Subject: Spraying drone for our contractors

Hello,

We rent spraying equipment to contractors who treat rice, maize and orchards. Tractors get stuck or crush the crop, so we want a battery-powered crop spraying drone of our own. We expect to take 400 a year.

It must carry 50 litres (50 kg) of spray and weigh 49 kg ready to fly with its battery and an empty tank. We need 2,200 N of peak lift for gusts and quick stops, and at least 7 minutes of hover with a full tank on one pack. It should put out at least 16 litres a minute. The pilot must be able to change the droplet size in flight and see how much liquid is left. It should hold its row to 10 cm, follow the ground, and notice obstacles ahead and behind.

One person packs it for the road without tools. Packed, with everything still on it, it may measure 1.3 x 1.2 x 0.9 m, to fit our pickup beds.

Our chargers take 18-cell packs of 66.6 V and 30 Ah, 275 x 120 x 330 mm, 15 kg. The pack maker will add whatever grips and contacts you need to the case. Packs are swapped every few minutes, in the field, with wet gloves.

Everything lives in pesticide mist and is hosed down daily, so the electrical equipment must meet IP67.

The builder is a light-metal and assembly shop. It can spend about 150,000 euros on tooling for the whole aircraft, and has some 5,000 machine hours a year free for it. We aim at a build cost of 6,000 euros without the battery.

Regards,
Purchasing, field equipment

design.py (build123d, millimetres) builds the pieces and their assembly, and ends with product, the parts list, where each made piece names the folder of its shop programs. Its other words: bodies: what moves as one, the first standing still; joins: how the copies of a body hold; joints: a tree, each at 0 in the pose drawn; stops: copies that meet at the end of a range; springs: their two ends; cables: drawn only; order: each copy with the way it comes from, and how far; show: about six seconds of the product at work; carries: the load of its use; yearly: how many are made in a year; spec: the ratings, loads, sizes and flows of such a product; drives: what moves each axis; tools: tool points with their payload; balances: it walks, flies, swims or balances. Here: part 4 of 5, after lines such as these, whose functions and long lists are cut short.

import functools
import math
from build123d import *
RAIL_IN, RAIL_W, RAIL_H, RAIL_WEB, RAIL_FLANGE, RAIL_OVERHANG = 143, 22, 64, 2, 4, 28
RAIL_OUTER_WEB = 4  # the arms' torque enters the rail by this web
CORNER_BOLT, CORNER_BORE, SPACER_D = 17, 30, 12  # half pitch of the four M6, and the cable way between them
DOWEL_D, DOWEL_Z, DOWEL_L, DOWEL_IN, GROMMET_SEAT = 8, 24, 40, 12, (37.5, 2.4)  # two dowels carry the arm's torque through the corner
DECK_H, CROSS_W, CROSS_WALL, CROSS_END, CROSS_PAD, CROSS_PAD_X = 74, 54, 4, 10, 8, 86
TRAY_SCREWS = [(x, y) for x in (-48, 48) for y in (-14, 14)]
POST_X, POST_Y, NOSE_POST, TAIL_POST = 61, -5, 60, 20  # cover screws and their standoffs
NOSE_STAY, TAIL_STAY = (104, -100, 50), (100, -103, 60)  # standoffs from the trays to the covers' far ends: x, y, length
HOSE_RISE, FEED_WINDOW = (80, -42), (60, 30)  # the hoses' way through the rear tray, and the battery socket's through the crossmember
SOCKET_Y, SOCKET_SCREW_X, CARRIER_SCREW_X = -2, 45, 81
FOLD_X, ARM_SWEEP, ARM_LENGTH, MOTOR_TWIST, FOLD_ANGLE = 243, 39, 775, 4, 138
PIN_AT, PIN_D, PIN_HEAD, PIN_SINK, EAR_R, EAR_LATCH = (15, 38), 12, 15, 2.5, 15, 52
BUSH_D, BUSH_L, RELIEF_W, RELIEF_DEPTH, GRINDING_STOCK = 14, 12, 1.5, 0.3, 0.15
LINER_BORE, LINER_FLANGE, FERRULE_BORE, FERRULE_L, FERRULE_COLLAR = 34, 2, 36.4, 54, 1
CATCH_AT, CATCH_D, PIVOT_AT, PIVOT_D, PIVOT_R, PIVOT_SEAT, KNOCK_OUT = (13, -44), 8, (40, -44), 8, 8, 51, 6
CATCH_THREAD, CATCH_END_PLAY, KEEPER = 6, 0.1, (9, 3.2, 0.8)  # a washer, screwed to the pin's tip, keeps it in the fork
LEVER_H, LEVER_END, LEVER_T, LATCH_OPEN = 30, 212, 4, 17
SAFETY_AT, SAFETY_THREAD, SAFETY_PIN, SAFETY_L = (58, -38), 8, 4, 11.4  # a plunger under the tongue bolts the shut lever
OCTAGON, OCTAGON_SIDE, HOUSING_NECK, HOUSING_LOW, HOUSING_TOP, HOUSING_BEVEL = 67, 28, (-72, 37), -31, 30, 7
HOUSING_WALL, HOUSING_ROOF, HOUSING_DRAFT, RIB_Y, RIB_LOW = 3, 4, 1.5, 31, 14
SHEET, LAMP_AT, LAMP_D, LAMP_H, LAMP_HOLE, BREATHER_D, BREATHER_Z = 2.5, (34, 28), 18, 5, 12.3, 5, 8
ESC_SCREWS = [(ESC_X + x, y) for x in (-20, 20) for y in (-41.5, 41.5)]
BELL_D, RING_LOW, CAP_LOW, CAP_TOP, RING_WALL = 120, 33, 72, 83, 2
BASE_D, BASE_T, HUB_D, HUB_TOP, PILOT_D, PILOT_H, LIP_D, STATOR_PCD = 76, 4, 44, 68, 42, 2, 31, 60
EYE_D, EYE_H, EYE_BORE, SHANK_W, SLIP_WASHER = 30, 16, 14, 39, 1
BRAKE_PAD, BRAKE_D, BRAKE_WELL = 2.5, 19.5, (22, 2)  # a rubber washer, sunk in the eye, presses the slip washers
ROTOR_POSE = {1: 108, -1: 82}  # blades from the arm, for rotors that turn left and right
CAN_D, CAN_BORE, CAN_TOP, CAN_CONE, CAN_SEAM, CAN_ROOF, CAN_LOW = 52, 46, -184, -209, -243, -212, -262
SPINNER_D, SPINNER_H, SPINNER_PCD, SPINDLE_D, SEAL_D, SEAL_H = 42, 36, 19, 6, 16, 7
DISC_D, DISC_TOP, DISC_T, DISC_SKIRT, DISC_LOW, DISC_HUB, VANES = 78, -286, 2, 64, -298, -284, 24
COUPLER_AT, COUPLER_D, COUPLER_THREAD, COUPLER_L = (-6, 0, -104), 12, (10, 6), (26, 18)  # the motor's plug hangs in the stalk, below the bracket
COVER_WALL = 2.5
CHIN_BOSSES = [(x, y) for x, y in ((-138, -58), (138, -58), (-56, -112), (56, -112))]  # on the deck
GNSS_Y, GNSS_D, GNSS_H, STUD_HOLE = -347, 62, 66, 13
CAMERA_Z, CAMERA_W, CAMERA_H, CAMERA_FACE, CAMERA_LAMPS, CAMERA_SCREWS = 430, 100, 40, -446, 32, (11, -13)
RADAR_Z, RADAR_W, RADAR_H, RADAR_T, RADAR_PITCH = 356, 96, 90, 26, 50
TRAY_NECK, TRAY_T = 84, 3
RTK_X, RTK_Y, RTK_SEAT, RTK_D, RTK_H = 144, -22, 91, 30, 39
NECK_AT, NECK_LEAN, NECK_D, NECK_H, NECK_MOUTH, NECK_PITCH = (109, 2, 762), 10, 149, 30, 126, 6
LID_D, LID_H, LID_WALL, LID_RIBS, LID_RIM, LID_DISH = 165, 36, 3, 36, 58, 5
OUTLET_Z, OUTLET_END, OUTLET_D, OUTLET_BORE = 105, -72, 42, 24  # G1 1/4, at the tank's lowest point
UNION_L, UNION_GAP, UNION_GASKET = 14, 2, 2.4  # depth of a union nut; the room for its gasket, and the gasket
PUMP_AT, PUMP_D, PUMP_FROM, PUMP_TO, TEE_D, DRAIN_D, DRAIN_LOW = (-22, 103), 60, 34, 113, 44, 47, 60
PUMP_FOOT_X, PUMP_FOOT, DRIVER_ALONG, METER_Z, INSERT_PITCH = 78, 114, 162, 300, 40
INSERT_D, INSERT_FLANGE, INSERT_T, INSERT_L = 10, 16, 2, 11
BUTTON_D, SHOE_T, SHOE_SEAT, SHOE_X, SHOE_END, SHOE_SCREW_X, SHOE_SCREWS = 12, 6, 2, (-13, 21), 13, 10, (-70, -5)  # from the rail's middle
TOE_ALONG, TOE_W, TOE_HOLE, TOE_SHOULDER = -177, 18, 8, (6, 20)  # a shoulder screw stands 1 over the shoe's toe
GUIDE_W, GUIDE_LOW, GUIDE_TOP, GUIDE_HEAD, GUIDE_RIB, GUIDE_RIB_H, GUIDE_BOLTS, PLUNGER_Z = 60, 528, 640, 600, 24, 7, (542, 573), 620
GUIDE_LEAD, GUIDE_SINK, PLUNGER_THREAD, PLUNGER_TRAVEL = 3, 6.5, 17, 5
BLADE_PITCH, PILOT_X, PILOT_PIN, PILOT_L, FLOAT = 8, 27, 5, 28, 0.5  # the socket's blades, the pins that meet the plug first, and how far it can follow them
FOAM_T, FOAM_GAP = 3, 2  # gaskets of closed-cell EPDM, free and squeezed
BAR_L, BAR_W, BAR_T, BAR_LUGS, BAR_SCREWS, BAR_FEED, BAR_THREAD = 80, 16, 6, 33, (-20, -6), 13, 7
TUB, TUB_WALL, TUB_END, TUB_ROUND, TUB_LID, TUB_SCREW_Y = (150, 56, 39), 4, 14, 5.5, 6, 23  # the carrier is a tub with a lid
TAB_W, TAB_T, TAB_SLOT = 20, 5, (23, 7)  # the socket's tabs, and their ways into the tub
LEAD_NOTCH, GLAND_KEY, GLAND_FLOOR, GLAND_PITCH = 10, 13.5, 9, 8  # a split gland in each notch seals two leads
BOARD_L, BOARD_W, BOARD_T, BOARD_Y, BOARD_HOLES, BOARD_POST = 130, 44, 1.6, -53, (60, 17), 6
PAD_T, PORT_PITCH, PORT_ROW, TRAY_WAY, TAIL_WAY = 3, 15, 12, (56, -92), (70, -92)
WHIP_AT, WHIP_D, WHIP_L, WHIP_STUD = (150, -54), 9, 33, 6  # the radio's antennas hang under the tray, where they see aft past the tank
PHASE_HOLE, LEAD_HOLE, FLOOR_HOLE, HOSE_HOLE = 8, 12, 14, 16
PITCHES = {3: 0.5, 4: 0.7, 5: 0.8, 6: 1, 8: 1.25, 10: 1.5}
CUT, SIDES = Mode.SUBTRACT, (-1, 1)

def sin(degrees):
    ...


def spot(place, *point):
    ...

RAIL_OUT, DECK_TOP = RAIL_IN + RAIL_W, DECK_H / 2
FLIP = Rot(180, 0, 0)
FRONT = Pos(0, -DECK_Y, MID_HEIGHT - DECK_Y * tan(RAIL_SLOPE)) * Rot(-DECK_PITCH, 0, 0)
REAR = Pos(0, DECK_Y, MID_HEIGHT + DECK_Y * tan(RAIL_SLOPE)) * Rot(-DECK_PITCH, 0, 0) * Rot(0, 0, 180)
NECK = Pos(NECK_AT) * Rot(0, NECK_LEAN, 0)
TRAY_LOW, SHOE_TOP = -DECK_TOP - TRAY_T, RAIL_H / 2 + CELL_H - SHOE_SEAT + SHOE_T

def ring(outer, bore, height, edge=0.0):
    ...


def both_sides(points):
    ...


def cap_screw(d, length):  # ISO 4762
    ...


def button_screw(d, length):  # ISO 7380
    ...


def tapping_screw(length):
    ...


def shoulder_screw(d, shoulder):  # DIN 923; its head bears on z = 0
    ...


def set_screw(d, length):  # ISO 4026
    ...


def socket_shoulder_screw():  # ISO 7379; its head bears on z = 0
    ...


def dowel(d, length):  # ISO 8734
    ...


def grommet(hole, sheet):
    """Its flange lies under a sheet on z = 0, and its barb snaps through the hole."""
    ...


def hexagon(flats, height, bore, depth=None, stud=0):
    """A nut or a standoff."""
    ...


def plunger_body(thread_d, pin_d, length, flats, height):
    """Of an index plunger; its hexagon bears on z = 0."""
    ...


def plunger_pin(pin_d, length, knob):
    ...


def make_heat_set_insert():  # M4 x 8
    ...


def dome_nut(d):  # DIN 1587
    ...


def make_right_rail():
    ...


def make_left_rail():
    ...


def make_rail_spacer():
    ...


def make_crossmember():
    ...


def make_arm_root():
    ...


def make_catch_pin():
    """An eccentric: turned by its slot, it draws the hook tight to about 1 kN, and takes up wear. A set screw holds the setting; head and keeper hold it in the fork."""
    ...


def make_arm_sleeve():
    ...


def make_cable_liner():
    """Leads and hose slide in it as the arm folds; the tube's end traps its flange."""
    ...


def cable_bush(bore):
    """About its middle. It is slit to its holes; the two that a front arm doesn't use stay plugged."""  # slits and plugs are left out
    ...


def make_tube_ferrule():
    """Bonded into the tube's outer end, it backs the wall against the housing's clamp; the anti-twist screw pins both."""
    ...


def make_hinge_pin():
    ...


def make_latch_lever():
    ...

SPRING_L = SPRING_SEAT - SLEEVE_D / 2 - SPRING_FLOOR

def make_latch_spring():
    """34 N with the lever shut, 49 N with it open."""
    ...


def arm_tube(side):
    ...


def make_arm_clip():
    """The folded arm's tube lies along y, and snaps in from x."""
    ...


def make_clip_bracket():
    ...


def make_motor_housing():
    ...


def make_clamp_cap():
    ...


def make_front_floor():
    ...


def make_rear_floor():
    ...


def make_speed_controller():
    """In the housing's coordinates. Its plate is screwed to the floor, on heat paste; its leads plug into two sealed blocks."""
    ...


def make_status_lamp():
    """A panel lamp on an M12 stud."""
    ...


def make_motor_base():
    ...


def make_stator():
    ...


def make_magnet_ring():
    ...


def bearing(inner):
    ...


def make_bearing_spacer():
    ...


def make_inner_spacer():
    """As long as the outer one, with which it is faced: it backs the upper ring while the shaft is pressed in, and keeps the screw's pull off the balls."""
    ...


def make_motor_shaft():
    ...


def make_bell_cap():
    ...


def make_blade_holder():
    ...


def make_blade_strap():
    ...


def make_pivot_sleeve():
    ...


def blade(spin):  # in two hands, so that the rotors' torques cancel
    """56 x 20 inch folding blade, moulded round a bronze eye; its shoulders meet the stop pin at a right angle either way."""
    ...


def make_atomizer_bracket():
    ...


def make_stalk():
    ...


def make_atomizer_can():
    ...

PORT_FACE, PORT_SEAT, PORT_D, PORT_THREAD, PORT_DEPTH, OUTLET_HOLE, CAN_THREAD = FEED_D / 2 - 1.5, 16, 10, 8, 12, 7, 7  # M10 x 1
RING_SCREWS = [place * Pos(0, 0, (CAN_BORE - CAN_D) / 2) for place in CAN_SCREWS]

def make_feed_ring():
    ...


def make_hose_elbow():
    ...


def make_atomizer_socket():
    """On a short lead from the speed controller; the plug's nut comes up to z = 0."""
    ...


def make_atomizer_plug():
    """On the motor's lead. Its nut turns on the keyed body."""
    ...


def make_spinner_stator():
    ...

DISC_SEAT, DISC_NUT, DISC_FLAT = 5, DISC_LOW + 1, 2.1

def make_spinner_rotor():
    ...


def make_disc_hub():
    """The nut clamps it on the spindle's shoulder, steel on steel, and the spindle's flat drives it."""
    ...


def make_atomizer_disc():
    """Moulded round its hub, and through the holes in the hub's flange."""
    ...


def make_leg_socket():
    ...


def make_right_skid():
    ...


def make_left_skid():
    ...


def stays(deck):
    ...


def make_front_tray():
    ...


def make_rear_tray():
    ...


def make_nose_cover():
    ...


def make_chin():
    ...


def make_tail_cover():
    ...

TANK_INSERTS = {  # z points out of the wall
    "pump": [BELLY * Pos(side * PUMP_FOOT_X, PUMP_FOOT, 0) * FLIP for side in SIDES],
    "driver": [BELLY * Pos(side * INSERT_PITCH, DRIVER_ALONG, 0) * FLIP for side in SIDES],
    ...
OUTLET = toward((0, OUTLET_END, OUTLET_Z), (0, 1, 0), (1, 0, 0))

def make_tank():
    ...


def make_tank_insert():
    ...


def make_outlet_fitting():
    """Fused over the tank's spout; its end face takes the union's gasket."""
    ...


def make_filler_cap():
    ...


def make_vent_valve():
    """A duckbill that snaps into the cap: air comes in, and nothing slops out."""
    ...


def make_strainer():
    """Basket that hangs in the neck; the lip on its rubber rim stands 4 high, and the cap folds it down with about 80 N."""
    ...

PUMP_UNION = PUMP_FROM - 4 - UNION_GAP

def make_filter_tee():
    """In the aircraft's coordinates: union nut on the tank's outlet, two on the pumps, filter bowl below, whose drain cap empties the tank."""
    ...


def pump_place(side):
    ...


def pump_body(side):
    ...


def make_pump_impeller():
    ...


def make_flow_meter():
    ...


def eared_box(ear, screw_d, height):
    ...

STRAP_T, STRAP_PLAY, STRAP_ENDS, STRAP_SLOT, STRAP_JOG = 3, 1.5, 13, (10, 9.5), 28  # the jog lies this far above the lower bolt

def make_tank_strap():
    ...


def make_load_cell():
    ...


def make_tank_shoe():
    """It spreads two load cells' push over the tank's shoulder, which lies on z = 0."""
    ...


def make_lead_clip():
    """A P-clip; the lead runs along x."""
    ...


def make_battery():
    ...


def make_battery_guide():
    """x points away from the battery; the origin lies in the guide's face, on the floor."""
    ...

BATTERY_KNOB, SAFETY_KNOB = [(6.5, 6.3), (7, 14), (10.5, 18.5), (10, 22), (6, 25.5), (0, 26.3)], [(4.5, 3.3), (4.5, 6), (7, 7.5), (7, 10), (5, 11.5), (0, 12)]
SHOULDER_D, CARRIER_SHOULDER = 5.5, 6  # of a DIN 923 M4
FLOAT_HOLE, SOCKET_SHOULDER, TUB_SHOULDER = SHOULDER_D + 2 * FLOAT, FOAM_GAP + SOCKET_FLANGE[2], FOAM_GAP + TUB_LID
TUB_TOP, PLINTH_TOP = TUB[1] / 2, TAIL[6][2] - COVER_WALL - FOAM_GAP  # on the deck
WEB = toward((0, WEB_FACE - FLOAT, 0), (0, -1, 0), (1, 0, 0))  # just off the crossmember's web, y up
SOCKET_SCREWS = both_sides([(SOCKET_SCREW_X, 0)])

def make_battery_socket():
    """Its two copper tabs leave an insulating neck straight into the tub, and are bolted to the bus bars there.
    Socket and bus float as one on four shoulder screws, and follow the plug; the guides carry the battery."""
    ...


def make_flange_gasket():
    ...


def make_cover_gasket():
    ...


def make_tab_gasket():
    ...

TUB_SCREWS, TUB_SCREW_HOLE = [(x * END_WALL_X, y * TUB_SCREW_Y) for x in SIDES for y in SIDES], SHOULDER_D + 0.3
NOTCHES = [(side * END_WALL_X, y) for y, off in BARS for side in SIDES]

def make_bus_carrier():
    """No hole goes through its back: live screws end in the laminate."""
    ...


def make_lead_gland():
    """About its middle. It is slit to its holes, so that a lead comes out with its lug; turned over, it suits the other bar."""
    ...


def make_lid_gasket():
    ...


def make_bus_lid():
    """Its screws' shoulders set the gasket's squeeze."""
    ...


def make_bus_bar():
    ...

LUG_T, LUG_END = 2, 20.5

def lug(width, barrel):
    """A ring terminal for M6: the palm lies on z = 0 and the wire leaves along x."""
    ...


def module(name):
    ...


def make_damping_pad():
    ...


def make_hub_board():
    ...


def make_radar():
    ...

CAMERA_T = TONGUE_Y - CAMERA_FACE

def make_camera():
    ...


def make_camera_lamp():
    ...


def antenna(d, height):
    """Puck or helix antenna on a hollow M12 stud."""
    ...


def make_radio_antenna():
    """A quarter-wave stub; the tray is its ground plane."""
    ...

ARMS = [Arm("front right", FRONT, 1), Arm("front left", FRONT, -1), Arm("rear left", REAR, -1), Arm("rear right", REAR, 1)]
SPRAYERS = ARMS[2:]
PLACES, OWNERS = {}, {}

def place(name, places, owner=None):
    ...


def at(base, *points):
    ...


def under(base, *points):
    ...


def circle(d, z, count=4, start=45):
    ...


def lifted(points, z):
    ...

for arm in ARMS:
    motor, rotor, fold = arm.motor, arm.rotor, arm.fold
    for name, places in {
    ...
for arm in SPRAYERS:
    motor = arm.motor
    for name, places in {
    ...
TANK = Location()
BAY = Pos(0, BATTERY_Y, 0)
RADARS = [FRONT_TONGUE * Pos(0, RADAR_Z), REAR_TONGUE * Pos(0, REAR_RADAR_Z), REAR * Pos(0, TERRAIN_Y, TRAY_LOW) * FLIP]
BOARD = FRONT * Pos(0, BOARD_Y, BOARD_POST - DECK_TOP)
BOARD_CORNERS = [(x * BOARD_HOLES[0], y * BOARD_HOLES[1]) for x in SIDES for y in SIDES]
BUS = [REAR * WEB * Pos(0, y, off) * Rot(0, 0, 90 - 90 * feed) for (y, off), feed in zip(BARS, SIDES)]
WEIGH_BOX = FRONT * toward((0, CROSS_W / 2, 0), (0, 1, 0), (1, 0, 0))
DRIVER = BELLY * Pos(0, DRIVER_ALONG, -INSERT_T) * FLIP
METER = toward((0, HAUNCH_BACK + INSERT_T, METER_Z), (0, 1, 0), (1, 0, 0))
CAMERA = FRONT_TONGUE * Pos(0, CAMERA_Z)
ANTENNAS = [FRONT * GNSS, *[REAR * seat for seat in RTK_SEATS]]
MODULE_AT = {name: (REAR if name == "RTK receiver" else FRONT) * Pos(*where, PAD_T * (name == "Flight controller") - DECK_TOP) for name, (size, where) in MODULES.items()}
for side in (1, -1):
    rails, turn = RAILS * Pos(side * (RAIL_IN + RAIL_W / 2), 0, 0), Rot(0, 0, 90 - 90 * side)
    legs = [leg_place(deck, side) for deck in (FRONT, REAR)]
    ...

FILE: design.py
for deck in (FRONT, REAR):
    post, stay = (NOSE_POST, NOSE_STAY[2]) if deck is FRONT else (TAIL_POST, TAIL_STAY[2])
    posts = both_sides([(POST_X, POST_Y)])
    for name, places in {
        "Crossmember": [deck],
        "Front tray" if deck is FRONT else "Rear tray": [deck],
        "Tray screw": under(deck, *lifted(TRAY_SCREWS, TRAY_LOW)),
        "Nose post" if deck is FRONT else "Tail post": at(deck, *lifted(posts, DECK_TOP)),
        "Nose cover" if deck is FRONT else "Tail cover": [deck],
        "Cover screw": at(deck, *lifted(posts, DECK_TOP + post + COVER_WALL)),
        "Cover insert": under(deck, *lifted(stays(deck), stay - DECK_TOP)),
        "Nose stay" if deck is FRONT else "Tail stay": under(deck, *lifted(stays(deck), stay - DECK_TOP)),
        "Stay screw": under(deck, *lifted(stays(deck), TRAY_LOW)),
    }.items():
        place(name, places, "front" if deck is FRONT else "rear")

for name, radar in zip(("Front radar", "Rear radar", "Terrain radar"), RADARS):
    place(name, [radar])
    place("Radar screw", under(radar, *[(x * RADAR_PITCH / 2, y * RADAR_PITCH / 2, -TRAY_T) for x in SIDES for y in SIDES]), name)

for use, inserts in TANK_INSERTS.items():
    place("Tank insert", inserts, use)
for use, grip in (("pump", 4), ("driver", 4), ("meter", 4), ("shoe", SHOE_T - INSERT_T), ("lead", 2)):
    place("Tank screw", [insert * Pos(0, 0, INSERT_T + grip) for insert in TANK_INSERTS[use]], use)

for bar in BUS:
    ends = [bar * Rot(0, 0, turn) * Pos(BAR_LUGS, 0, BAR_T + LUG_T) for turn in (0, 180)]
    place("Bus bar", [bar])
    place("Bar screw", at(bar, *[(x, 0, BAR_T) for x in BAR_SCREWS]))
    place("Front lead lug", [end * FLIP for end in ends])
    place("Rear lead lug", ends)
    place("Lug screw", [end * Pos(0, 0, LUG_T) for end in ends])
    place("Feed screw", at(bar, (BAR_FEED, 0, BAR_T + TAB_T)))

for name, places in {
    "Lead grommet": at(FRONT, *lifted(both_sides([TRAY_WAY]), TRAY_LOW)) + at(REAR, (*TAIL_WAY, TRAY_LOW)),
    "Hose grommet": at(REAR, *lifted(both_sides([HOSE_RISE]), TRAY_LOW)),
    "Chin": [FRONT],
    "Chin screw": at(FRONT, *lifted(CHIN_BOSSES, -DECK_TOP)),
    "Camera": [CAMERA],
    "Camera lamp": at(CAMERA, *lifted(both_sides([(CAMERA_LAMPS, 0)]), CAMERA_T - 4)),
    "Camera screw": at(CAMERA, *lifted(both_sides([CAMERA_SCREWS]), CAMERA_T - 9)),
    "Satellite antenna": ANTENNAS[:1],
    "RTK antenna": ANTENNAS[1:],
    "Antenna nut": [seat * Pos(0, 0, -COVER_WALL) * FLIP for seat in ANTENNAS],
    "Radio antenna": at(FRONT, *lifted(both_sides([WHIP_AT]), TRAY_LOW)),
    "Radio antenna nut": at(FRONT, *lifted(both_sides([WHIP_AT]), -DECK_TOP)),
    "Board post": at(BOARD, *lifted(BOARD_CORNERS, -BOARD_POST)),
    "Hub board": [BOARD],
    "Board screw": at(BOARD, *lifted(BOARD_CORNERS, BOARD_T)),
    "Damping pad": [MODULE_AT["Flight controller"] * Pos(0, 0, -PAD_T)],
    **{name: [where] for name, where in MODULE_AT.items()},
    "Weighing box": [WEIGH_BOX],
    "Box screw": at(WEIGH_BOX, *lifted(both_sides([(CARRIER_SCREW_X, 0)]), 4)),
    "Bus carrier": [REAR * WEB],
    "Carrier screw": at(REAR * WEB, *lifted(both_sides([(CARRIER_SCREW_X, 0)]), CARRIER_SHOULDER - FLOAT)),
    "Lead gland": [REAR * WEB * Pos(x, y, (GLAND_FLOOR + TUB[2]) / 2) * Rot(180 * (y < 0), 0, 0) for x, y in NOTCHES],
    "Lid gasket": at(REAR * WEB, (0, 0, TUB[2])),
    "Bus lid": at(REAR * WEB, (0, 0, TUB[2] + FOAM_GAP)),
    "Lid screw": at(REAR * WEB, *lifted(TUB_SCREWS, TUB[2] + TUB_SHOULDER)),
    **{name: at(REAR, (0, SOCKET_Y, z)) for name, z in (("Tab gasket", TUB_TOP), ("Flange gasket", DECK_TOP), ("Cover gasket", PLINTH_TOP))},
    "Battery socket": [REAR],
    "Socket screw": at(REAR * Pos(0, SOCKET_Y), *lifted(SOCKET_SCREWS, DECK_TOP + SOCKET_SHOULDER)),
    "Battery": [BAY],
    "Tank": [TANK],
    "Strainer": at(NECK, (0, 0, NECK_H)),
    "Filler cap": [NECK],
    "Vent valve": at(NECK, (0, 0, LID_H - LID_DISH - LID_WALL)),
    "Lead clip": [insert * Pos(0, 0, INSERT_T) for insert in TANK_INSERTS["lead"]],
    "Filter tee": [TANK],
    "Outlet fitting": [OUTLET],
    "Union gasket": [OUTLET * Pos(0, 0, -UNION_GAP)] + [pump_place(side) * Pos(0, 0, PUMP_UNION) for side in SIDES],
    "Pump driver": [DRIVER],
    "Flow meter": [METER],
}.items():
    place(name, places)


def copies(name, shape):
    return [where * shape for where in PLACES[name]]


if __name__ == "__main__":
    assembly = Compound(children=[
        *copies("Arm root", make_arm_root()),  # Arm root
        *copies("Rail spacer", make_rail_spacer()),  # Rail spacer
        *copies("Corner washer", ring(12, 6.4, 1.6)),  # Corner washer
        *copies("Corner bolt", cap_screw(6, 55)),  # Corner bolt
        *copies("Corner dowel", dowel(DOWEL_D, DOWEL_L)),  # Corner dowel
        *copies("Outer corner grommet", grommet(CORNER_BORE, RAIL_OUTER_WEB)),  # Outer corner grommet
        *copies("Inner corner grommet", grommet(CORNER_BORE, CROSS_END + RAIL_WEB)),  # Inner corner grommet
        *copies("Root bush", cable_bush(CORNER_BORE)),  # Root bush
        *copies("Ferrule bush", cable_bush(FERRULE_BORE)),  # Ferrule bush
        *copies("Arm clip", make_arm_clip()),  # Arm clip
        *copies("Clip screw", button_screw(5, 14)),  # Clip screw
        *copies("Catch pin", make_catch_pin()),  # Catch pin
        *copies("Catch screw", set_screw(5, 10)),  # Catch screw
        *copies("Keeper washer", ring(*KEEPER)),  # Keeper washer
        *copies("Keeper screw", button_screw(3, 6)),  # Keeper screw
        *copies("Hinge pin", make_hinge_pin()),  # Hinge pin
        *copies("Hinge washer", ring(15, 5.3, 1)),  # Hinge washer
        *copies("Hinge screw", button_screw(5, 10)),  # Hinge screw
        *copies("Arm sleeve", make_arm_sleeve()),  # Arm sleeve
        *copies("Hinge bush", ring(BUSH_D, PIN_D + 0.01, BUSH_L)),  # Hinge bush
        *copies("Latch lever", make_latch_lever()),  # Latch lever
        *copies("Latch pivot", dowel(8, 50)),  # Latch pivot
        *copies("Safety catch body", plunger_body(SAFETY_THREAD, SAFETY_PIN, SAFETY_L, 10, 3)),  # Safety catch body
        *copies("Safety catch pin", plunger_pin(SAFETY_PIN, SAFETY_L, SAFETY_KNOB)),  # Safety catch pin
        *copies("Latch spring", make_latch_spring()),  # Latch spring
        *copies("Right arm tube", arm_tube(1)),  # Right arm tube
        *copies("Tube bolt", button_screw(5, 6)),  # Tube bolt
        *copies("Cable liner", make_cable_liner()),  # Cable liner
        *copies("Tube ferrule", make_tube_ferrule()),  # Tube ferrule
        *copies("Motor housing", make_motor_housing()),  # Motor housing
        *copies("Clamp cap", make_clamp_cap()),  # Clamp cap
        *copies("Clamp screw", cap_screw(5, 60)),  # Clamp screw
        *copies("Anti-twist screw", button_screw(4, 14)),  # Anti-twist screw
        *copies("Front floor", make_front_floor()),  # Front floor
        *copies("Floor screw", button_screw(4, 10)),  # Floor screw
        *copies("Speed controller", make_speed_controller()),  # Speed controller
        *copies("Controller screw", button_screw(4, 8)),  # Controller screw
        *copies("Status lamp", make_status_lamp()),  # Status lamp
        *copies("Lamp nut", hexagon(17, 4, 12)),  # Lamp nut
        *copies("Phase grommet", grommet(PHASE_HOLE, HOUSING_ROOF)),  # Phase grommet
        *copies("Motor base", make_motor_base()),  # Motor base
        *copies("Motor stator", make_stator()),  # Motor stator
        *copies("Stator screw", cap_screw(6, 20)),  # Stator screw
        *copies("Bearing outer ring", bearing(False)),  # Bearing outer ring
        *copies("Bearing inner ring", bearing(True)),  # Bearing inner ring
        *copies("Bearing spacer", make_bearing_spacer()),  # Bearing spacer
        *copies("Inner spacer", make_inner_spacer()),  # Inner spacer
        *copies("Motor shaft", make_motor_shaft()),  # Motor shaft
        *copies("Shaft washer", ring(20, 10.5, 2)),  # Shaft washer
        *copies("Shaft screw", button_screw(10, 16)),  # Shaft screw
        *copies("Bell cap", make_bell_cap()),  # Bell cap
        *copies("Magnet ring", make_magnet_ring()),  # Magnet ring
        *copies("Blade holder", make_blade_holder()),  # Blade holder
        *copies("Holder screw", button_screw(5, 18)),  # Holder screw
        *copies("Blade stop pin", dowel(4, 26)),  # Blade stop pin
        *copies("Pivot sleeve", make_pivot_sleeve()),  # Pivot sleeve
        *copies("Lower blade washer", ring(EYE_D, EYE_BORE + 0.2, SLIP_WASHER)),  # Lower blade washer
        *copies("CCW blade", blade(1)),  # CCW blade
        *copies("Upper blade washer", ring(EYE_D, EYE_BORE + 0.2, SLIP_WASHER)),  # Upper blade washer
        *copies("Blade pad", ring(BRAKE_D, EYE_BORE + 0.2, BRAKE_PAD)),  # Blade pad
        *copies("Blade strap", make_blade_strap()),  # Blade strap
        *copies("Pivot screw", button_screw(8, 35)),  # Pivot screw
        *copies("Left arm tube", arm_tube(-1)),  # Left arm tube
        *copies("CW blade", blade(-1)),  # CW blade
        *copies("Rear floor", make_rear_floor()),  # Rear floor
        *copies("Atomizer bracket", make_atomizer_bracket()),  # Atomizer bracket
        *copies("Bracket screw", tapping_screw(16)),  # Bracket screw
        *copies("Floor grommet", grommet(FLOOR_HOLE, SHEET)),  # Floor grommet
        *copies("Atomizer socket", make_atomizer_socket()),  # Atomizer socket
        *copies("Atomizer plug", make_atomizer_plug()),  # Atomizer plug
        *copies("Stalk", make_stalk()),  # Stalk
        *copies("Stalk bolt", button_screw(5, 45)),  # Stalk bolt
        *copies("Stalk nut", hexagon(8, 6.2, 5)),  # Stalk nut
        *copies("Atomizer can", make_atomizer_can()),  # Atomizer can
        *copies("Atomizer stator", make_spinner_stator()),  # Atomizer stator
        *copies("Atomizer rotor", make_spinner_rotor()),  # Atomizer rotor
        *copies("Atomizer motor screw", cap_screw(3, 8)),  # Atomizer motor screw
        *copies("Feed ring", make_feed_ring()),  # Feed ring
        *copies("Spindle seal", ring(SEAL_D, SPINDLE_D, SEAL_H, 0.4)),  # Spindle seal
        *copies("Can screw", button_screw(3, 8)),  # Can screw
        *copies("Hose elbow", make_hose_elbow()),  # Hose elbow
        *copies("Disc hub", make_disc_hub()),  # Disc hub
        *copies("Atomizer disc", make_atomizer_disc()),  # Atomizer disc
        *copies("Disc nut", dome_nut(4)),  # Disc nut
        *copies("Right rail", make_right_rail()),  # Right rail
        *copies("Right skid", make_right_skid()),  # Right skid
        *copies("Leg socket", make_leg_socket()),  # Leg socket
        *copies("Leg screw", cap_screw(6, 20)),  # Leg screw
        *copies("Skid bolt", button_screw(5, 45)),  # Skid bolt
        *copies("Skid nut", hexagon(8, 6.2, 5)),  # Skid nut
        *copies("Load cell", make_load_cell()),  # Load cell
        *copies("Cell screw", button_screw(4, 8)),  # Cell screw
        *copies("Battery guide", make_battery_guide()),  # Battery guide
        *copies("Guide bolt", cap_screw(5, 35)),  # Guide bolt
        *copies("Guide nut", hexagon(8, 6.2, 5)),  # Guide nut
        *copies("Battery latch body", plunger_body(10, 5, PLUNGER_THREAD, 13, 6)),  # Battery latch body
        *copies("Battery latch pin", plunger_pin(5, PLUNGER_THREAD, BATTERY_KNOB)),  # Battery latch pin
        *copies("Tank strap", make_tank_strap()),  # Tank strap
        *copies("Clip bracket", make_clip_bracket()),  # Clip bracket
        *copies("Rail bolt", button_screw(5, 30)),  # Rail bolt
        *copies("Strap nut", dome_nut(5)),  # Strap nut
        *copies("Strap screw", shoulder_screw(5, STRAP_T + 2 * STRAP_PLAY)),  # Strap screw
        *copies("Tank shoe", make_tank_shoe()),  # Tank shoe
        *copies("Toe screw", socket_shoulder_screw()),  # Toe screw
        *copies("Right pump", pump_body(1)),  # Right pump
        *copies("Pump impeller", make_pump_impeller()),  # Pump impeller
        *copies("Left rail", make_left_rail()),  # Left rail
        *copies("Left skid", make_left_skid()),  # Left skid
        *copies("Left pump", pump_body(-1)),  # Left pump
        *copies("Crossmember", make_crossmember()),  # Crossmember
        *copies("Front tray", make_front_tray()),  # Front tray
        *copies("Tray screw", button_screw(4, 8)),  # Tray screw
        *copies("Nose post", hexagon(7, NOSE_POST, 4, 10, 6)),  # Nose post
        *copies("Nose cover", make_nose_cover()),  # Nose cover
        *copies("Cover screw", button_screw(4, 10)),  # Cover screw
        *copies("Cover insert", make_heat_set_insert()),  # Cover insert
        *copies("Nose stay", hexagon(7, NOSE_STAY[2], 4, 10, 6)),  # Nose stay
        *copies("Stay screw", button_screw(4, 8)),  # Stay screw
        *copies("Rear tray", make_rear_tray()),  # Rear tray
        *copies("Tail post", hexagon(7, TAIL_POST, 4, 10, 6)),  # Tail post
        *copies("Tail cover", make_tail_cover()),  # Tail cover
        *copies("Tail stay", hexagon(7, TAIL_STAY[2], 4, 10, 6)),  # Tail stay

        *copies("Front radar", make_radar()),  # Front radar
        *copies("Radar screw", button_screw(4, 8)),  # Radar screw
        *copies("Rear radar", make_radar()),  # Rear radar
        *copies("Terrain radar", make_radar()),  # Terrain radar
        *copies("Tank insert", make_tank_insert()),  # Tank insert
        *copies("Tank screw", button_screw(5, 12)),  # Tank screw
        *copies("Bus bar", make_bus_bar()),  # Bus bar
        *copies("Bar screw", button_screw(4, 12)),  # Bar screw
        *copies("Front lead lug", lug(11, 6.8)),  # Front lead lug
        *copies("Rear lead lug", lug(11, 6.8)),  # Rear lead lug
        *copies("Lug screw", button_screw(6, 10)),  # Lug screw
        *copies("Feed screw", button_screw(8, 12)),  # Feed screw
        *copies("Lead grommet", grommet(LEAD_HOLE, TRAY_T)),  # Lead grommet
        *copies("Hose grommet", grommet(HOSE_HOLE, TRAY_T)),  # Hose grommet
        *copies("Chin", make_chin()),  # Chin
        *copies("Chin screw", tapping_screw(16)),  # Chin screw
        *copies("Camera", make_camera()),  # Camera
        *copies("Camera lamp", make_camera_lamp()),  # Camera lamp
        *copies("Camera screw", cap_screw(3, 40)),  # Camera screw
        *copies("Satellite antenna", antenna(GNSS_D, GNSS_H)),  # Satellite antenna
        *copies("RTK antenna", antenna(RTK_D, RTK_H)),  # RTK antenna
        *copies("Antenna nut", hexagon(15, 3, 12)),  # Antenna nut
        *copies("Radio antenna", make_radio_antenna()),  # Radio antenna
        *copies("Radio antenna nut", hexagon(8, 2, WHIP_STUD)),  # Radio antenna nut
        *copies("Board post", hexagon(5.5, BOARD_POST, 3, 5, 4)),  # Board post
        *copies("Hub board", make_hub_board()),  # Hub board
        *copies("Board screw", button_screw(3, 6)),  # Board screw
        *copies("Damping pad", make_damping_pad()),  # Damping pad
        *copies("Flight controller", module("Flight controller")),  # Flight controller
        *copies("Power module", module("Power module")),  # Power module
        *copies("Radio receiver", module("Radio receiver")),  # Radio receiver
        *copies("RTK receiver", module("RTK receiver")),  # RTK receiver
        *copies("Weighing box", eared_box(CARRIER_SCREW_X, 4, 14)),  # Weighing box
        *copies("Box screw", button_screw(4, 8)),  # Box screw
        *copies("Bus carrier", make_bus_carrier()),  # Bus carrier
        *copies("Carrier screw", shoulder_screw(4, CARRIER_SHOULDER)),  # Carrier screw
        *copies("Lead gland", make_lead_gland()),  # Lead gland
        *copies("Lid gasket", make_lid_gasket()),  # Lid gasket
        *copies("Bus lid", make_bus_lid()),  # Bus lid
        *copies("Lid screw", shoulder_screw(4, TUB_SHOULDER)),  # Lid screw
        *copies("Tab gasket", make_tab_gasket()),  # Tab gasket
        *copies("Flange gasket", make_flange_gasket()),  # Flange gasket
        *copies("Cover gasket", make_cover_gasket()),  # Cover gasket
        *copies("Battery socket", make_battery_socket()),  # Battery socket
        *copies("Socket screw", shoulder_screw(4, SOCKET_SHOULDER)),  # Socket screw
        *copies("Battery", make_battery()),  # Battery
        *copies("Tank", make_tank()),  # Tank
        *copies("Strainer", make_strainer()),  # Strainer
        *copies("Filler cap", make_filler_cap()),  # Filler cap
        *copies("Vent valve", make_vent_valve()),  # Vent valve
        *copies("Lead clip", make_lead_clip()),  # Lead clip
        *copies("Filter tee", make_filter_tee()),  # Filter tee
        *copies("Outlet fitting", make_outlet_fitting()),  # Outlet fitting
        *copies("Union gasket", ring(OUTLET_D - 2, OUTLET_BORE, UNION_GASKET)),  # Union gasket
        *copies("Pump driver", eared_box(INSERT_PITCH, 5, 20)),  # Pump driver
        *copies("Flow meter", make_flow_meter()),  # Flow meter
    ])

# ---------------------------------------------------------------- the product

ANODISED, POWDER, BLACK, GREY = "#303134 anodised", "#303134 paint", "#2c2d30 plastic", "#85878a plastic"
CARBON, BLADE, STEEL, BLACK_STEEL = "#28292b plastic", "#58595c plastic", "stainless steel", "blackened steel"


def xyz(vector):
    return [round(v, 4) for v in Vector(vector)]


def way(where, *local):
    return (spot(where, *(local or (0, 0, 1))) - where.position).normalized()


def made(folder, material, finish, **more):
    return {"folder": folder, "material": material, "finish": finish, **more}


def unit(name, grams, material, finish, **more):
    return {"bought": name, "grams": grams, "material": material, "finish": finish, **more}


def thread(d, where, start, end, male=False, pitch=None):
    return {"male": male, "d": d, "pitch": pitch or PITCHES[d], "from": xyz(spot(where, 0, 0, start)), "to": xyz(spot(where, 0, 0, end))}


def post_threads(d, height, depth, stud):
    return [thread(d, Pos(), -stud, 0, True), thread(d, Pos(), height - depth, height)]


def of(owner, *names):
    """The copies of these pieces that belong to an arm, a side or a deck; to anything, if owner is ...."""
    return [f"{name}-{k + 1}" for name in names for k, own in enumerate(OWNERS[name]) if owner is ... or own == owner]


def one(owner, *names):
    return of(owner, *names)[0]


def where_is(copy):
    name, _, number = copy.rpartition("-")
    return PLACES[name][int(number) - 1]


PIECES = {
    "Arm root": made("arm_root", "aluminium 6061-T6", ANODISED),
    "Hinge pin": made("hinge_pin", "stainless steel 420", STEEL),
    "Catch pin": made("catch_pin", "stainless steel 420", STEEL),
    "Arm sleeve": made("arm_sleeve", "aluminium 6061-T6", ANODISED),
    "Latch lever": made("latch_lever", "aluminium 7075-T6", ANODISED),
    "Latch spring": made("latch_spring", "stainless steel 304", STEEL),
    "Cable liner": made("cable_liner", "acetal (POM)", BLACK),
    "Tube ferrule": made("tube_ferrule", "aluminium 6061-T6", ANODISED),
    "Motor housing": made("motor_housing", "aluminium A380", POWDER),
    "Clamp cap": made("clamp_cap", "aluminium 6061-T6", ANODISED),
    "Front floor": made("front_floor", "aluminium 5052-H32", ANODISED),
    "Motor base": made("motor_base", "aluminium 6061-T6", ANODISED),
    "Bearing spacer": made("bearing_spacer", "aluminium 6061-T6", "aluminium"),
    "Inner spacer": made("inner_spacer", "aluminium 6061-T6", "aluminium"),
    "Motor shaft": made("motor_shaft", "stainless steel 420", STEEL),
    "Bell cap": made("bell_cap", "aluminium 7075-T6", ANODISED),
    "Blade holder": made("blade_holder", "aluminium 7075-T6", ANODISED),
    "Pivot sleeve": made("pivot_sleeve", "stainless steel 303", STEEL),
    "Blade strap": made("blade_strap", "aluminium 7075-T6", ANODISED),
    "Rear floor": made("rear_floor", "aluminium 5052-H32", ANODISED),
    "Atomizer bracket": made("atomizer_bracket", "PA6-GF30", BLACK),
    "Stalk": made("stalk", "aluminium 6061-T6", ANODISED),
    "Atomizer can": made("atomizer_can", "aluminium 6061-T6", ANODISED),
    "Feed ring": made("feed_ring", "aluminium 6061-T6", "#8a8c90 anodised"),
    "Disc hub": made("disc_hub", "stainless steel 303", STEEL),
    "Atomizer disc": made("atomizer_disc", "acetal (POM)", BLACK),
    "Right rail": made("right_rail", "aluminium 6061-T6", ANODISED),
    "Right skid": made("right_skid", "aluminium 6061-T6", POWDER),
    "Leg socket": made("leg_socket", "aluminium 6061-T6", ANODISED),
    "Battery guide": made("battery_guide", "acetal (POM)", BLACK),
    "Tank strap": made("tank_strap", "aluminium 5052-H32", ANODISED),
    "Clip bracket": made("clip_bracket", "aluminium 6061-T6", ANODISED),
    "Tank shoe": made("tank_shoe", "aluminium 6061-T6", ANODISED),
    "Left rail": made("left_rail", "aluminium 6061-T6", ANODISED),
    "Left skid": made("left_skid", "aluminium 6061-T6", POWDER),
    "Crossmember": made("crossmember", "aluminium 6061-T6", ANODISED),
    "Front tray": made("front_tray", "aluminium 5052-H32", ANODISED),
    "Nose cover": made("nose_cover", "ASA", GREY),
    "Rear tray": made("rear_tray", "aluminium 5052-H32", ANODISED),
    "Tail cover": made("tail_cover", "ASA", GREY),
    "Bus bar": made("bus_bar", "copper", "tin"),
    "Chin": made("chin", "ASA", GREY),
    "Hub board": made("hub_board", "FR4", "green"),
    "Damping pad": made("damping_pad", "foam", "black foam"),
    "Bus carrier": made("bus_carrier", "phenolic laminate", "#7a4a26 plastic"),
    "Bus lid": made("bus_lid", "phenolic laminate", "#7a4a26 plastic"),
    "Lid gasket": made("lid_gasket", "foam", "black foam"),
    "Tab gasket": made("tab_gasket", "foam", "black foam"),
    "Flange gasket": made("flange_gasket", "foam", "black foam"),
    "Cover gasket": made("cover_gasket", "foam", "black foam"),
    "Tank": made("tank", "HDPE", "#eeeeec plastic"),
    "Filler cap": made("filler_cap", "PP", BLACK),
    "Rail spacer": unit("aluminium round spacer M6 x 18, plain, outside 12", 4, "aluminium", "aluminium"),
    "Corner washer": {"bought": "ISO7089 M6"},
    "Corner bolt": {"bought": "ISO4762 M6x55 12.9 zinc flake with locking patch", "finish": "zinc steel"},
    "Corner dowel": unit("hardened dowel pin 8 m6 x 40, stainless steel, ISO 8734", 15.7, "hardened stainless steel", STEEL),
    "Outer corner grommet": unit("push-in grommet for hole 30, bore 24, sheet 4", 3.6, "rubber EPDM", "black rubber"),
    "Inner corner grommet": unit("push-in grommet for hole 30, bore 24, sheet 12", 6, "rubber EPDM", "black rubber"),
    "Root bush": unit("split multi-hole cable insert 30 x 16, for cables of 10, 6.5, 6.5, 4 and 3", 10, "rubber EPDM", "black rubber"),
    "Ferrule bush": unit("split multi-hole cable insert 36.4 x 16, for cables of 10, 6.5, 6.5, 4 and 3", 16, "rubber EPDM", "black rubber"),
    "Arm clip": unit("snap-in arm holder for 45 mm tube, with fixing tab, 64 Shore D", 51, "TPU", "black rubber"),
    "Clip screw": {"bought": "ISO7380 M5x14", "finish": BLACK_STEEL},
    "Catch screw": {"bought": "ISO4026 M5x10 with locking patch", "finish": STEEL},
    "Keeper washer": unit("large or penny washer ISO7093 M3, 9 x 0.8, stainless", 0.35, "stainless steel", STEEL),
    "Keeper screw": {"bought": "ISO7380 M3x6 with locking patch", "finish": BLACK_STEEL},
    "Hinge washer": unit("large or penny washer ISO7093 M5, 15 x 1, stainless", 1.2, "stainless steel", STEEL),
    "Hinge screw": {"bought": "ISO7380 M5x10 with locking patch", "finish": BLACK_STEEL},
    "Hinge bush": unit("wrapped composite bush 12 x 14 x 12", 3.7, "mild steel strip with sintered bronze and PTFE lining", "tin-plated steel"),
    "Latch pivot": unit("hardened dowel pin 8 m6 x 50, stainless steel, ISO 8734", 19.7, "hardened stainless steel", STEEL),
    "Safety catch body": unit("index plunger M8x1, pin 4, travel 5, with rest position", 5, "stainless steel", BLACK_STEEL, threads=[thread(SAFETY_THREAD, Pos(), -SAFETY_L, 0, True, 1)]),
    "Safety catch pin": unit("index plunger M8x1, pin 4, travel 5, with rest position", 4, "steel pin with a pa6 knob", BLACK),
    "Right arm tube": unit("roll-wrapped carbon fibre tube 45 x 41 x 675, drilled, right", 280, "carbon fibre", CARBON),
    "Tube bolt": {"bought": "ISO7380 M5x6 with locking patch", "finish": BLACK_STEEL},
    "Clamp screw": {"bought": "ISO4762 M5x60 with locking patch", "finish": STEEL},
    "Anti-twist screw": {"bought": "ISO7380 M4x14 with locking patch", "finish": BLACK_STEEL},
    "Floor screw": {"bought": "ISO7380 M4x10 with locking patch", "finish": BLACK_STEEL},
    "Speed controller": unit("potted two-channel FOC speed controller 83 V, rotor 160 A and 200 A peak, atomizer 12 A, PWM input and telemetry for each, lamp output, keyed sockets, IP67", 340, "aluminium", "black anodised",
                             threads=[thread(4, Pos(x, y, HOUSING_LOW), 0, 8) for x, y in ESC_SCREWS]),
    "Controller screw": {"bought": "ISO7380 M4x8 with locking patch", "finish": BLACK_STEEL},
    "Status lamp": unit("LED panel lamp 12 V 1 W, smoked lens, M12 stud, IP67", 8, "polycarbonate", "#3a3c40 plastic", threads=[thread(12, Pos(), 0, 10, True, 1)]),
    "Lamp nut": unit("panel nut M12x1, 17 across flats", 4.5, "brass", "nickel", threads=[thread(12, Pos(), 0, 4, False, 1)]),
    "Phase grommet": unit("push-in grommet for hole 8, bore 5, sheet 4", 0.6, "rubber EPDM", "black rubber"),
    "Motor stator": unit("frameless outrunner motor 11030, 45 KV, 18S, 38 N m peak, IP67", 1150, "copper on silicon steel", "copper", threads=[thread(6, Pos(x, y, z), 0, 16) for x, y, z in circle(STATOR_PCD, HOUSING_TOP + BASE_T)]),
    "Stator screw": {"bought": "ISO4762 M6x20 with locking patch", "finish": STEEL},
    "Bearing outer ring": {"bought": "BEARING 6003 2RS C3"},
    "Bearing inner ring": {"bought": "BEARING 6003 2RS C3"},
    "Shaft washer": {"bought": "ISO7089 M10"},
    "Shaft screw": {"bought": "ISO7380 M10x16 with locking patch", "finish": STEEL},
    "Magnet ring": unit("frameless outrunner motor 11030, 45 KV, 18S, 38 N m peak, IP67", 390, "steel with neodymium magnets", POWDER),
    "Holder screw": {"bought": "ISO7380 M5x18 with locking patch", "finish": BLACK_STEEL},
    "Blade stop pin": unit("hardened dowel pin 4 m6 x 26, stainless steel, ISO 8734", 2.6, "hardened stainless steel", STEEL),
    "Lower blade washer": unit("ptfe washer 14.2 x 30 x 1", 1.2, "PTFE", BLACK),
    "CCW blade": unit("folding propeller blade 56 x 20 with a bronze eye, CCW", 310, "carbon-filled nylon", BLADE),
    "Upper blade washer": unit("ptfe washer 14.2 x 30 x 1", 1.2, "PTFE", BLACK),
    "Blade pad": unit("silicone washer 14.2 x 19.5 x 2.5, 50 Shore A", 0.4, "silicone", "black rubber"),
    "Pivot screw": {"bought": "ISO7380 M8x35 with locking patch", "finish": BLACK_STEEL},
    "Left arm tube": unit("roll-wrapped carbon fibre tube 45 x 41 x 675, drilled, left", 280, "carbon fibre", CARBON),
    "CW blade": unit("folding propeller blade 56 x 20 with a bronze eye, CW", 310, "carbon-filled nylon", BLADE),
    "Bracket screw": {"bought": "TAPPING 4.2x16", "finish": STEEL},
    "Floor grommet": unit("push-in grommet for hole 14, bore 10, sheet 2.5", 1.2, "rubber EPDM", "black rubber"),
    "Atomizer socket": unit("in-line cable socket, 3 poles, 100 V 10 A, keyed, M10x1, IP67", 5, "PA6 with gilt contacts", BLACK, threads=[thread(COUPLER_THREAD[0], Pos(), -COUPLER_THREAD[1], 0, True, 1)]),
    "Atomizer plug": unit("in-line cable plug, 3 poles, 100 V 10 A, keyed, with coupling nut M10x1, IP67", 4, "PA6 with gilt contacts", BLACK,
                          threads=[thread(COUPLER_THREAD[0], Pos(), -COUPLER_THREAD[1], 0, False, 1)]),
    "Stalk bolt": {"bought": "ISO7380 M5x45", "finish": BLACK_STEEL},
    "Stalk nut": {"bought": "ISO7040 M5", "finish": BLACK_STEEL},
    "Atomizer stator": unit("brushless outrunner motor 3520, 240 KV, 66 V 500 W, IP67, shaft 6 x 54", 95, "copper on silicon steel", "copper", threads=[thread(3, Pos(x, y), -4, 0) for x, y, z in circle(SPINNER_PCD, 0, start=0)]),
    "Atomizer rotor": unit("brushless outrunner motor 3520, 240 KV, 66 V 500 W, IP67, shaft 6 x 54", 95, "aluminium and stainless steel", STEEL, threads=[thread(4, Pos(0, 0, DISC_NUT - CAN_ROOF), -4.5, 1, True)]),
    "Atomizer motor screw": {"bought": "ISO4762 M3x8 with locking patch", "finish": STEEL},
    "Spindle seal": unit("rotary shaft seal 6 x 16 x 7, type A, fkm", 2.5, "rubber FKM", "black rubber"),
    "Can screw": {"bought": "ISO7380 M3x8 with locking patch", "finish": BLACK_STEEL},
    "Hose elbow": unit("push-in elbow M10x1 for 10 mm tube, with anti-drip check valve, swivelling", 9, "acetal", BLACK, threads=[thread(PORT_D, Pos(), -6, 0, True, 1)]),
    "Disc nut": {"bought": "DIN1587 M4", "finish": BLACK_STEEL},
    "Leg screw": {"bought": "ISO4762 M6x20 with locking patch", "finish": BLACK_STEEL},
    "Skid bolt": {"bought": "ISO7380 M5x45", "finish": BLACK_STEEL},
    "Skid nut": {"bought": "ISO7040 M5", "finish": BLACK_STEEL},
    "Load cell": unit("button load cell 100 kg with overload stop and mounting ears, IP67", 35, "aluminium", "black anodised"),
    "Cell screw": {"bought": "ISO7380 M4x8 with locking patch", "finish": STEEL},
    "Guide bolt": {"bought": "ISO4762 M5x35", "finish": STEEL},
    "Guide nut": {"bought": "ISO7040 M5", "finish": BLACK_STEEL},
    "Battery latch body": unit("index plunger M10x1, pin 5, travel 5, with rest position", 10, "stainless steel", BLACK_STEEL, threads=[thread(10, Pos(), -PLUNGER_THREAD, -1, True, 1)]),
    "Battery latch pin": unit("index plunger M10x1, pin 5, travel 5, with rest position", 10, "steel pin with a pa6 knob", BLACK),
    "Rail bolt": {"bought": "ISO7380 M5x30 with locking patch", "finish": STEEL},
    "Strap nut": {"bought": "DIN1587 M5", "finish": BLACK_STEEL},
    "Strap screw": unit("slotted pan head screw with shoulder DIN 923 M5 x 6, stainless", 4.6, "stainless steel", STEEL, threads=[thread(5, Pos(0, 0, -6), -7, 0, True)]),
    "Toe screw": unit("socket shoulder screw ISO 7379 6 x 20, M5, stainless", 8, "stainless steel", STEEL, threads=[thread(5, Pos(0, 0, -TOE_SHOULDER[1]), -9.5, 0, True)]),
    "Right pump": unit("brushless motor 66 V 120 W with wet impeller and pump head, 10 L/min at 2 bar, IP67", 360, "PP", BLACK, threads=[thread(OUTLET_D, Pos(), PUMP_FROM - 4, PUMP_FROM + 10, True, 2.309)]),
    "Pump impeller": unit("brushless motor 66 V 120 W with wet impeller and pump head, 10 L/min at 2 bar, IP67", 60, "PP on a ferrite magnet", "white plastic"),
    "Left pump": unit("brushless motor 66 V 120 W with wet impeller and pump head, 10 L/min at 2 bar, IP67", 360, "PP", BLACK, threads=[thread(OUTLET_D, Pos(), PUMP_FROM - 4, PUMP_FROM + 10, True, 2.309)]),
    "Tray screw": {"bought": "ISO7380 M4x8 with locking patch", "finish": STEEL},
    "Nose post": unit("male-female hexagon standoff M4 x 60 + 6, aluminium", 7, "aluminium", "aluminium", threads=post_threads(4, NOSE_POST, 10, 6)),
    "Cover screw": {"bought": "ISO7380 M4x10", "finish": BLACK_STEEL},
    "Cover insert": {"bought": "INSERT M4x8"},
    "Nose stay": unit("male-female hexagon standoff M4 x 50 + 6, aluminium", 5.8, "aluminium", "aluminium", threads=post_threads(4, NOSE_STAY[2], 10, 6)),
    "Stay screw": {"bought": "ISO7380 M4x8 with locking patch", "finish": STEEL},
    "Tail post": unit("male-female hexagon standoff M4 x 20 + 6, aluminium", 2.4, "aluminium", "aluminium", threads=post_threads(4, TAIL_POST, 10, 6)),
    "Tail stay": unit("male-female hexagon standoff M4 x 60 + 6, aluminium", 7, "aluminium", "aluminium", threads=post_threads(4, TAIL_STAY[2], 10, 6)),
    "Front radar": unit("obstacle radar module 24 GHz, 12 V 2 W, CAN, IP67", 130, "plastic", BLACK, threads=[thread(4, Pos(x, y), 0, 8) for x, y, z in circle(RADAR_PITCH / sin(45), 0)]),
    "Radar screw": {"bought": "ISO7380 M4x8 with locking patch", "finish": STEEL},
    "Rear radar": unit("obstacle radar module 24 GHz, 12 V 2 W, CAN, IP67", 130, "plastic", BLACK, threads=[thread(4, Pos(x, y), 0, 8) for x, y, z in circle(RADAR_PITCH / sin(45), 0)]),
    "Terrain radar": unit("terrain radar module 24 GHz, 12 V 2 W, CAN, IP67", 130, "plastic", BLACK, threads=[thread(4, Pos(x, y), 0, 8) for x, y, z in circle(RADAR_PITCH / sin(45), 0)]),
    "Tank insert": unit("spin-weld blind insert M5, brass in HDPE", 3, "HDPE", "#eeeeec plastic", threads=[thread(5, Pos(), 2 - INSERT_L, INSERT_T)]),
    "Tank screw": {"bought": "ISO7380 M5x12", "finish": BLACK_STEEL},
    "Bar screw": {"bought": "ISO7380 M4x12", "finish": STEEL},
    "Front lead lug": unit("bare ring terminal 10 mm2, M6", 3.6, "copper, tinned", "tin"),
    "Rear lead lug": unit("bare ring terminal 10 mm2, M6", 3.6, "copper, tinned", "tin"),
    "Lug screw": {"bought": "ISO7380 M6x10 with locking patch", "finish": STEEL},
    "Feed screw": {"bought": "ISO7380 M8x12 with locking patch", "finish": STEEL},
    "Lead grommet": unit("push-in grommet for hole 12, bore 8, sheet 3", 1, "rubber EPDM", "black rubber"),
    "Hose grommet": unit("push-in grommet for hole 16, bore 12, sheet 3", 1.5, "rubber EPDM", "black rubber"),
    "Chin screw": {"bought": "TAPPING 4.2x16", "finish": STEEL},
    "Camera": unit("FPV camera 1080p with two LED night lamps, 12 V 10 W, Ethernet, IP67", 110, "plastic", "#55575a plastic"),
    "Camera lamp": unit("FPV camera 1080p with two LED night lamps, 12 V 10 W, Ethernet, IP67", 3, "acrylic", "#f4f4f0 plastic"),
    "Camera screw": {"bought": "ISO4762 M3x40", "finish": BLACK_STEEL},
    "Satellite antenna": unit("GNSS receiver with compass, 5 V 1 W, M12 stud, IP67", 70, "plastic", BLACK, threads=[thread(12, Pos(), -10, 0, True, 1)]),
    "RTK antenna": unit("RTK helix antenna, M12 stud, IP67", 22, "plastic", "#55575a plastic", threads=[thread(12, Pos(), -10, 0, True, 1)]),
    "Antenna nut": unit("panel nut M12x1", 2, "brass", "nickel", threads=[thread(12, Pos(), 0, 3, False, 1)]),
    "Radio antenna": unit("stub antenna 2.4 GHz, M6x0.75 stud with coax socket, IP67", 4, "TPE over brass", "black rubber", threads=[thread(WHIP_STUD, Pos(), 0, 8, True, 0.75)]),
    "Radio antenna nut": unit("panel nut M6x0.75", 0.4, "brass", "nickel", threads=[thread(WHIP_STUD, Pos(), 0, 2, False, 0.75)]),
    "Board post": unit("male-female hexagon standoff M3 x 6 + 4, brass", 1.2, "brass", "brass", threads=post_threads(3, BOARD_POST, 5, 4)),
    "Board screw": {"bought": "ISO7380 M3x6", "finish": STEEL},
    "Flight controller": unit("agricultural flight controller with gyroscopes and barometer, 12 V 5 W, six PWM outputs with telemetry, two isolated CAN ports, IP67", 90, "aluminium", "black anodised"),
    "Power module": unit("power module 83 V to two separate 12 V 3 A outputs, with fused 66 V 5 A payload output, potted, IP67", 50, "aluminium", "black anodised"),
    "Radio receiver": unit("radio and video link 2.4 GHz with two antenna sockets and Ethernet, 12 V 4 W, IP67", 35, "plastic", BLACK),
    "RTK receiver": unit("dual-antenna RTK receiver, 12 V 3 W, CAN, IP67", 55, "aluminium", "black anodised"),
    "Weighing box": unit("junction box and amplifier for four load cells, 12 V 1 W, CAN, IP67", 70, "plastic", BLACK),
    "Box screw": {"bought": "ISO7380 M4x8 with locking patch", "finish": STEEL},
    "Carrier screw": unit("slotted pan head screw with shoulder DIN 923 M4 x 6, stainless", 2.6, "stainless steel", STEEL, threads=[thread(4, Pos(0, 0, -6), -6, 0, True)]),
    "Lead gland": unit("split cable grommet for two cables of 6.5, for a keyed notch 10 x 30, IP67", 4.5, "rubber EPDM", "black rubber"),
    "Lid screw": unit("slotted pan head screw with shoulder DIN 923 M4 x 8, stainless", 3, "stainless steel", STEEL, threads=[thread(4, Pos(0, 0, -TUB_SHOULDER), -6, 0, True)]),
    "Battery socket": unit("sealed battery blade socket 100 V 400 A, 750 A for 10 s, with face seal, pilot pins, four CAN contacts, 100 mm2 tabs and a 10 A fuse for its auxiliary lead, IP67", 300,
                           "PA6-GF30 V0 with gilt copper blades", BLACK),
    "Socket screw": unit("slotted pan head screw with shoulder DIN 923 M4 x 8, stainless", 3, "stainless steel", STEEL, threads=[thread(4, Pos(0, 0, -SOCKET_SHOULDER), -6, 0, True)]),
    "Battery": unit("lithium battery 18S 66.6 V 30 Ah, 700 A peak, with protection, thermistor, current shunt, CAN, precharge and switch, IP67", 15000, "pouch cells in a PC-ABS case", "#3c3e42 plastic"),
    "Strainer": unit("filler strainer basket, mesh in a rubber rim", 55, "rubber EPDM", "black rubber"),
    "Vent valve": unit("snap-in duckbill valve, bore 6, for a 10 mm hole", 0.8, "rubber FKM", "black rubber"),
    "Lead clip": unit("P-clip for a 4 mm cable, M5", 0.5, "PA6", BLACK),
    "Filter tee": unit("filter tee G1 1/4 with three union nuts, mesh and drain cap", 130, "PP", BLACK, threads=[thread(OUTLET_D, OUTLET, -UNION_L, -UNION_GAP, False, 2.309)] + [thread(OUTLET_D, pump_place(side), PUMP_FROM - 4, PUMP_FROM + 10, False, 2.309) for side in SIDES]),
    "Outlet fitting": unit("PE socket-fusion adaptor 32 x G1 1/4 male", 18, "HDPE", "#eeeeec plastic", threads=[thread(OUTLET_D, Pos(), -UNION_L, -UNION_GAP, True, 2.309)]),
    "Union gasket": unit("flat gasket 24 x 40 x 2.4 for a G1 1/4 union, fkm", 3.5, "rubber FKM", "black rubber"),
    "Pump driver": unit("potted twin pump driver 66 V 2 x 120 W with flow meter input, CAN, IP67", 90, "plastic", BLACK),
    "Flow meter": unit("twin electromagnetic flow meter 12 V 1 W, push-in ports for 10 mm tube, IP67", 150, "plastic", BLACK),
}

TUBES, BLADES, FLOORS = ("Right arm tube", "Left arm tube"), ("CCW blade", "CW blade"), ("Front floor", "Rear floor")
ON_ARM = ("Arm sleeve", "Hinge bush", "Latch pivot", "Latch spring", "Safety catch body", "Cable liner", *TUBES, "Tube bolt", "Tube ferrule", "Ferrule bush", "Motor housing", "Clamp cap", "Clamp screw",
          "Anti-twist screw", *FLOORS, "Floor screw", "Speed controller", "Controller screw", "Status lamp", "Lamp nut", "Phase grommet", "Floor grommet", "Motor base", "Motor stator",
          "Stator screw", "Bearing outer ring", "Bearing spacer", "Atomizer bracket", "Bracket screw", "Stalk", "Stalk bolt", "Stalk nut", "Atomizer can", "Atomizer stator",
          "Atomizer motor screw", "Feed ring", "Spindle seal", "Can screw", "Hose elbow", "Atomizer socket", "Atomizer plug")
ON_ROTOR = ("Motor shaft", "Bearing inner ring", "Inner spacer", "Shaft washer", "Shaft screw", "Bell cap", "Magnet ring", "Blade holder", "Holder screw", "Blade stop pin", "Pivot sleeve",
            "Lower blade washer", "Upper blade washer", "Blade strap", "Pivot screw")
BLADE_FOLD, FOLDED_ROTOR = 90, 15
bodies, joins, joints, stops, drives, springs = {"frame": of(..., "Crossmember")}, [], [], [], [], []


def joint(name, on, copies_, where, axis=(0, 0, 1), kind="hinge", **more):
    bodies[name] = copies_
    joints.append({"name": name, "type": kind, "on": on, "moves": name, "at": xyz(where.position), "axis": xyz(way(where, *axis)), **more})


def unbolted(arm):
    return {f"{arm.name} safety catch": PLUNGER_TRAVEL}


def stowed(arm):
    """Latch open, and both blades laid along the arm, a little to its outer side."""
    turn = 90 - ROTOR_POSE[arm.spin] + arm.hand * FOLDED_ROTOR
    return {f"{arm.name} blade 1": BLADE_FOLD, f"{arm.name} blade 2": -BLADE_FOLD, f"{arm.name} rotor": turn * arm.spin, f"{arm.name} latch": LATCH_OPEN}


for arm in ARMS:
    fold, latch, catch, rotor = (f"{arm.name} {word}" for word in ("arm", "latch", "safety catch", "rotor"))
    root, sleeve, lever, tube = (one(arm, *names) for names in (["Arm root"], ["Arm sleeve"], ["Latch lever"], TUBES))
    mate = next(other for other in ARMS if other.side == arm.side and other is not arm)
    after = {**unbolted(mate), **unbolted(arm), **stowed(mate), **stowed(arm), **({f"{mate.name} arm": FOLD_ANGLE} if arm in SPRAYERS else {})}
    joint(fold, "frame", of(arm, *ON_ARM), arm.fold * Pos(*PIN_AT), range=[0, FOLD_ANGLE], after=after, holds_by=[lever, one(arm, "Catch pin")])
    joint(catch, fold, of(arm, "Safety catch pin"), where_is(one(arm, "Safety catch pin")), kind="slide", range=[0, PLUNGER_TRAVEL], holds_by=of(arm, "Safety catch body", "Safety catch pin"))
    joint(latch, fold, [lever], arm.fold * Pos(*PIVOT_AT), (0, 0, -1), range=[0, LATCH_OPEN], after=unbolted(arm))
    joint(rotor, fold, of(arm, *ON_ROTOR), arm.motor * Pos(0, 0, CAP_LOW), (0, 0, arm.spin))
    stops += [{"joint": fold, "at": angle, "between": [sleeve, root]} for angle in (0, FOLD_ANGLE)] + [{"joint": latch, "at": angle, "between": [lever, sleeve]} for angle in (0, LATCH_OPEN)]
    spring = where_is(one(arm, "Latch spring"))
    springs.append({"copy": one(arm, "Latch spring"), "from": [fold, xyz(spring.position)], "to": [latch, xyz(spot(spring, 0, 0, SPRING_L))]})
    drives.append({"joint": rotor, "by": of(arm, "Motor stator", "Magnet ring"), "rated": 17, "peak": 38, "speed": 2300 * 6})
    for k, (copy, pad, pin, washer) in enumerate(zip(of(arm, *BLADES), of(arm, "Blade pad"), of(arm, "Blade stop pin"), of(arm, "Upper blade washer")), 1):
        joint(f"{arm.name} blade {k}", rotor, [copy, pad], where_is(copy), range=[-BLADE_FOLD, BLADE_FOLD], holds_by=[washer, pad])
        stops += [{"joint": f"{arm.name} blade {k}", "at": side * BLADE_FOLD, "between": [copy, pin]} for side in SIDES]
    # the magnet ring gets retaining compound as well
    for held, holder_, how in (("Hinge bush", "Arm sleeve", "press"), ("Latch pivot", "Arm sleeve", "press"), ("Root bush", "Arm root", "press"), ("Corner dowel", "Arm root", "press"),
                               ("Bearing outer ring", "Motor base", "glue"), ("Bearing inner ring", "Motor shaft", "press"), ("Magnet ring", "Bell cap", "press"),
                               ("Blade stop pin", "Blade holder", "press"), ("Stalk", "Atomizer can", "glue"), ("Spindle seal", "Feed ring", "press"), ("Atomizer disc", "Disc hub", "overmould"),
                               ("Ferrule bush", "Tube ferrule", "press"), ("Phase grommet", "Motor housing", "snap"), ("Floor grommet", "Rear floor", "snap")):
        joins += [[copy, one(arm, holder_), how] for copy in of(arm, held)]
    joins += [[tube, sleeve, "glue"], [one(arm, "Tube ferrule"), tube, "glue"], [one(arm, "Motor housing"), tube, "clamp"], [one(arm, "Clamp cap"), tube, "clamp"]]
    joins += [[copy, "Right rail-1" if arm.side > 0 else "Left rail-1", "snap"] for copy in of(arm, "Outer corner grommet", "Inner corner grommet")]
    if arm in SPRAYERS:
        joint(f"{arm.name} atomizer", fold, of(arm, "Atomizer rotor", "Disc hub", "Atomizer disc", "Disc nut"), arm.motor * Pos(0, 0, DISC_TOP), (0, 0, -1))
        drives.append({"joint": f"{arm.name} atomizer", "by": of(arm, "Atomizer stator", "Atomizer rotor"), "rated": 0.35, "peak": 0.5, "speed": 13000 * 6})

for side, word in ((1, "right"), (-1, "left")):
    joint(f"{word} pump", "frame", of(side, "Pump impeller"), pump_place(side))
    drives.append({"joint": f"{word} pump", "by": of(side, "Right pump", "Left pump", "Pump impeller"), "rated": 0.12, "peak": 0.25, "speed": 9000 * 6})
    joint(f"{word} battery latch", "frame", of(side, "Battery latch pin"), where_is(one(side, "Battery latch pin")), kind="slide", range=[0, PLUNGER_TRAVEL],
          holds_by=of(side, "Battery latch body", "Battery latch pin"))
joint("battery", "frame", ["Battery-1"], BAY * Pos(0, 0, GUIDE_TOP), kind="slide", range=[0, 250], comes_out=True, holds_by="hand", after={f"{word} battery latch": PLUNGER_TRAVEL for word in ("right", "left")})
stops.append({"joint": "battery", "at": 0, "between": ["Battery-1", "Battery guide-1"]})
joint("filler cap", "frame", ["Filler cap-1", "Vent valve-1"], NECK, kind="screw", pitch=NECK_PITCH, range=[0, 1440], comes_out=True)
joins += [[copy, "Tank-1", "weld"] for copy in of(..., "Tank insert", "Outlet fitting")] + [[copy, "Bus carrier-1", "press"] for copy in of(..., "Lead gland")]
joins += [[copy, cover, "press"] for end, cover in (("front", "Nose cover-1"), ("rear", "Tail cover-1")) for copy in of(end, "Cover insert")]  # melted in
joins += [[copy, sheet, "snap"] for sheet, copies_ in (("Front tray-1", of(..., "Lead grommet")[:2]), ("Rear tray-1", of(..., "Lead grommet")[2:]),
                                                       ("Rear tray-1", of(..., "Hose grommet")), ("Filler cap-1", ["Vent valve-1"])) for copy in copies_]
joins += [[one(side, "Tank shoe"), cell, "rests"] for side in SIDES for cell in of(side, "Load cell")]
# the modules are stuck on with foam tape, which is not drawn
joins += [["Damping pad-1", "Front tray-1", "glue"], ["Flight controller-1", "Damping pad-1", "glue"], ["Power module-1", "Front tray-1", "glue"],
          ["Radio receiver-1", "Front tray-1", "glue"], ["RTK receiver-1", "Rear tray-1", "glue"], ["Strainer-1", "Tank-1", "rests"]]
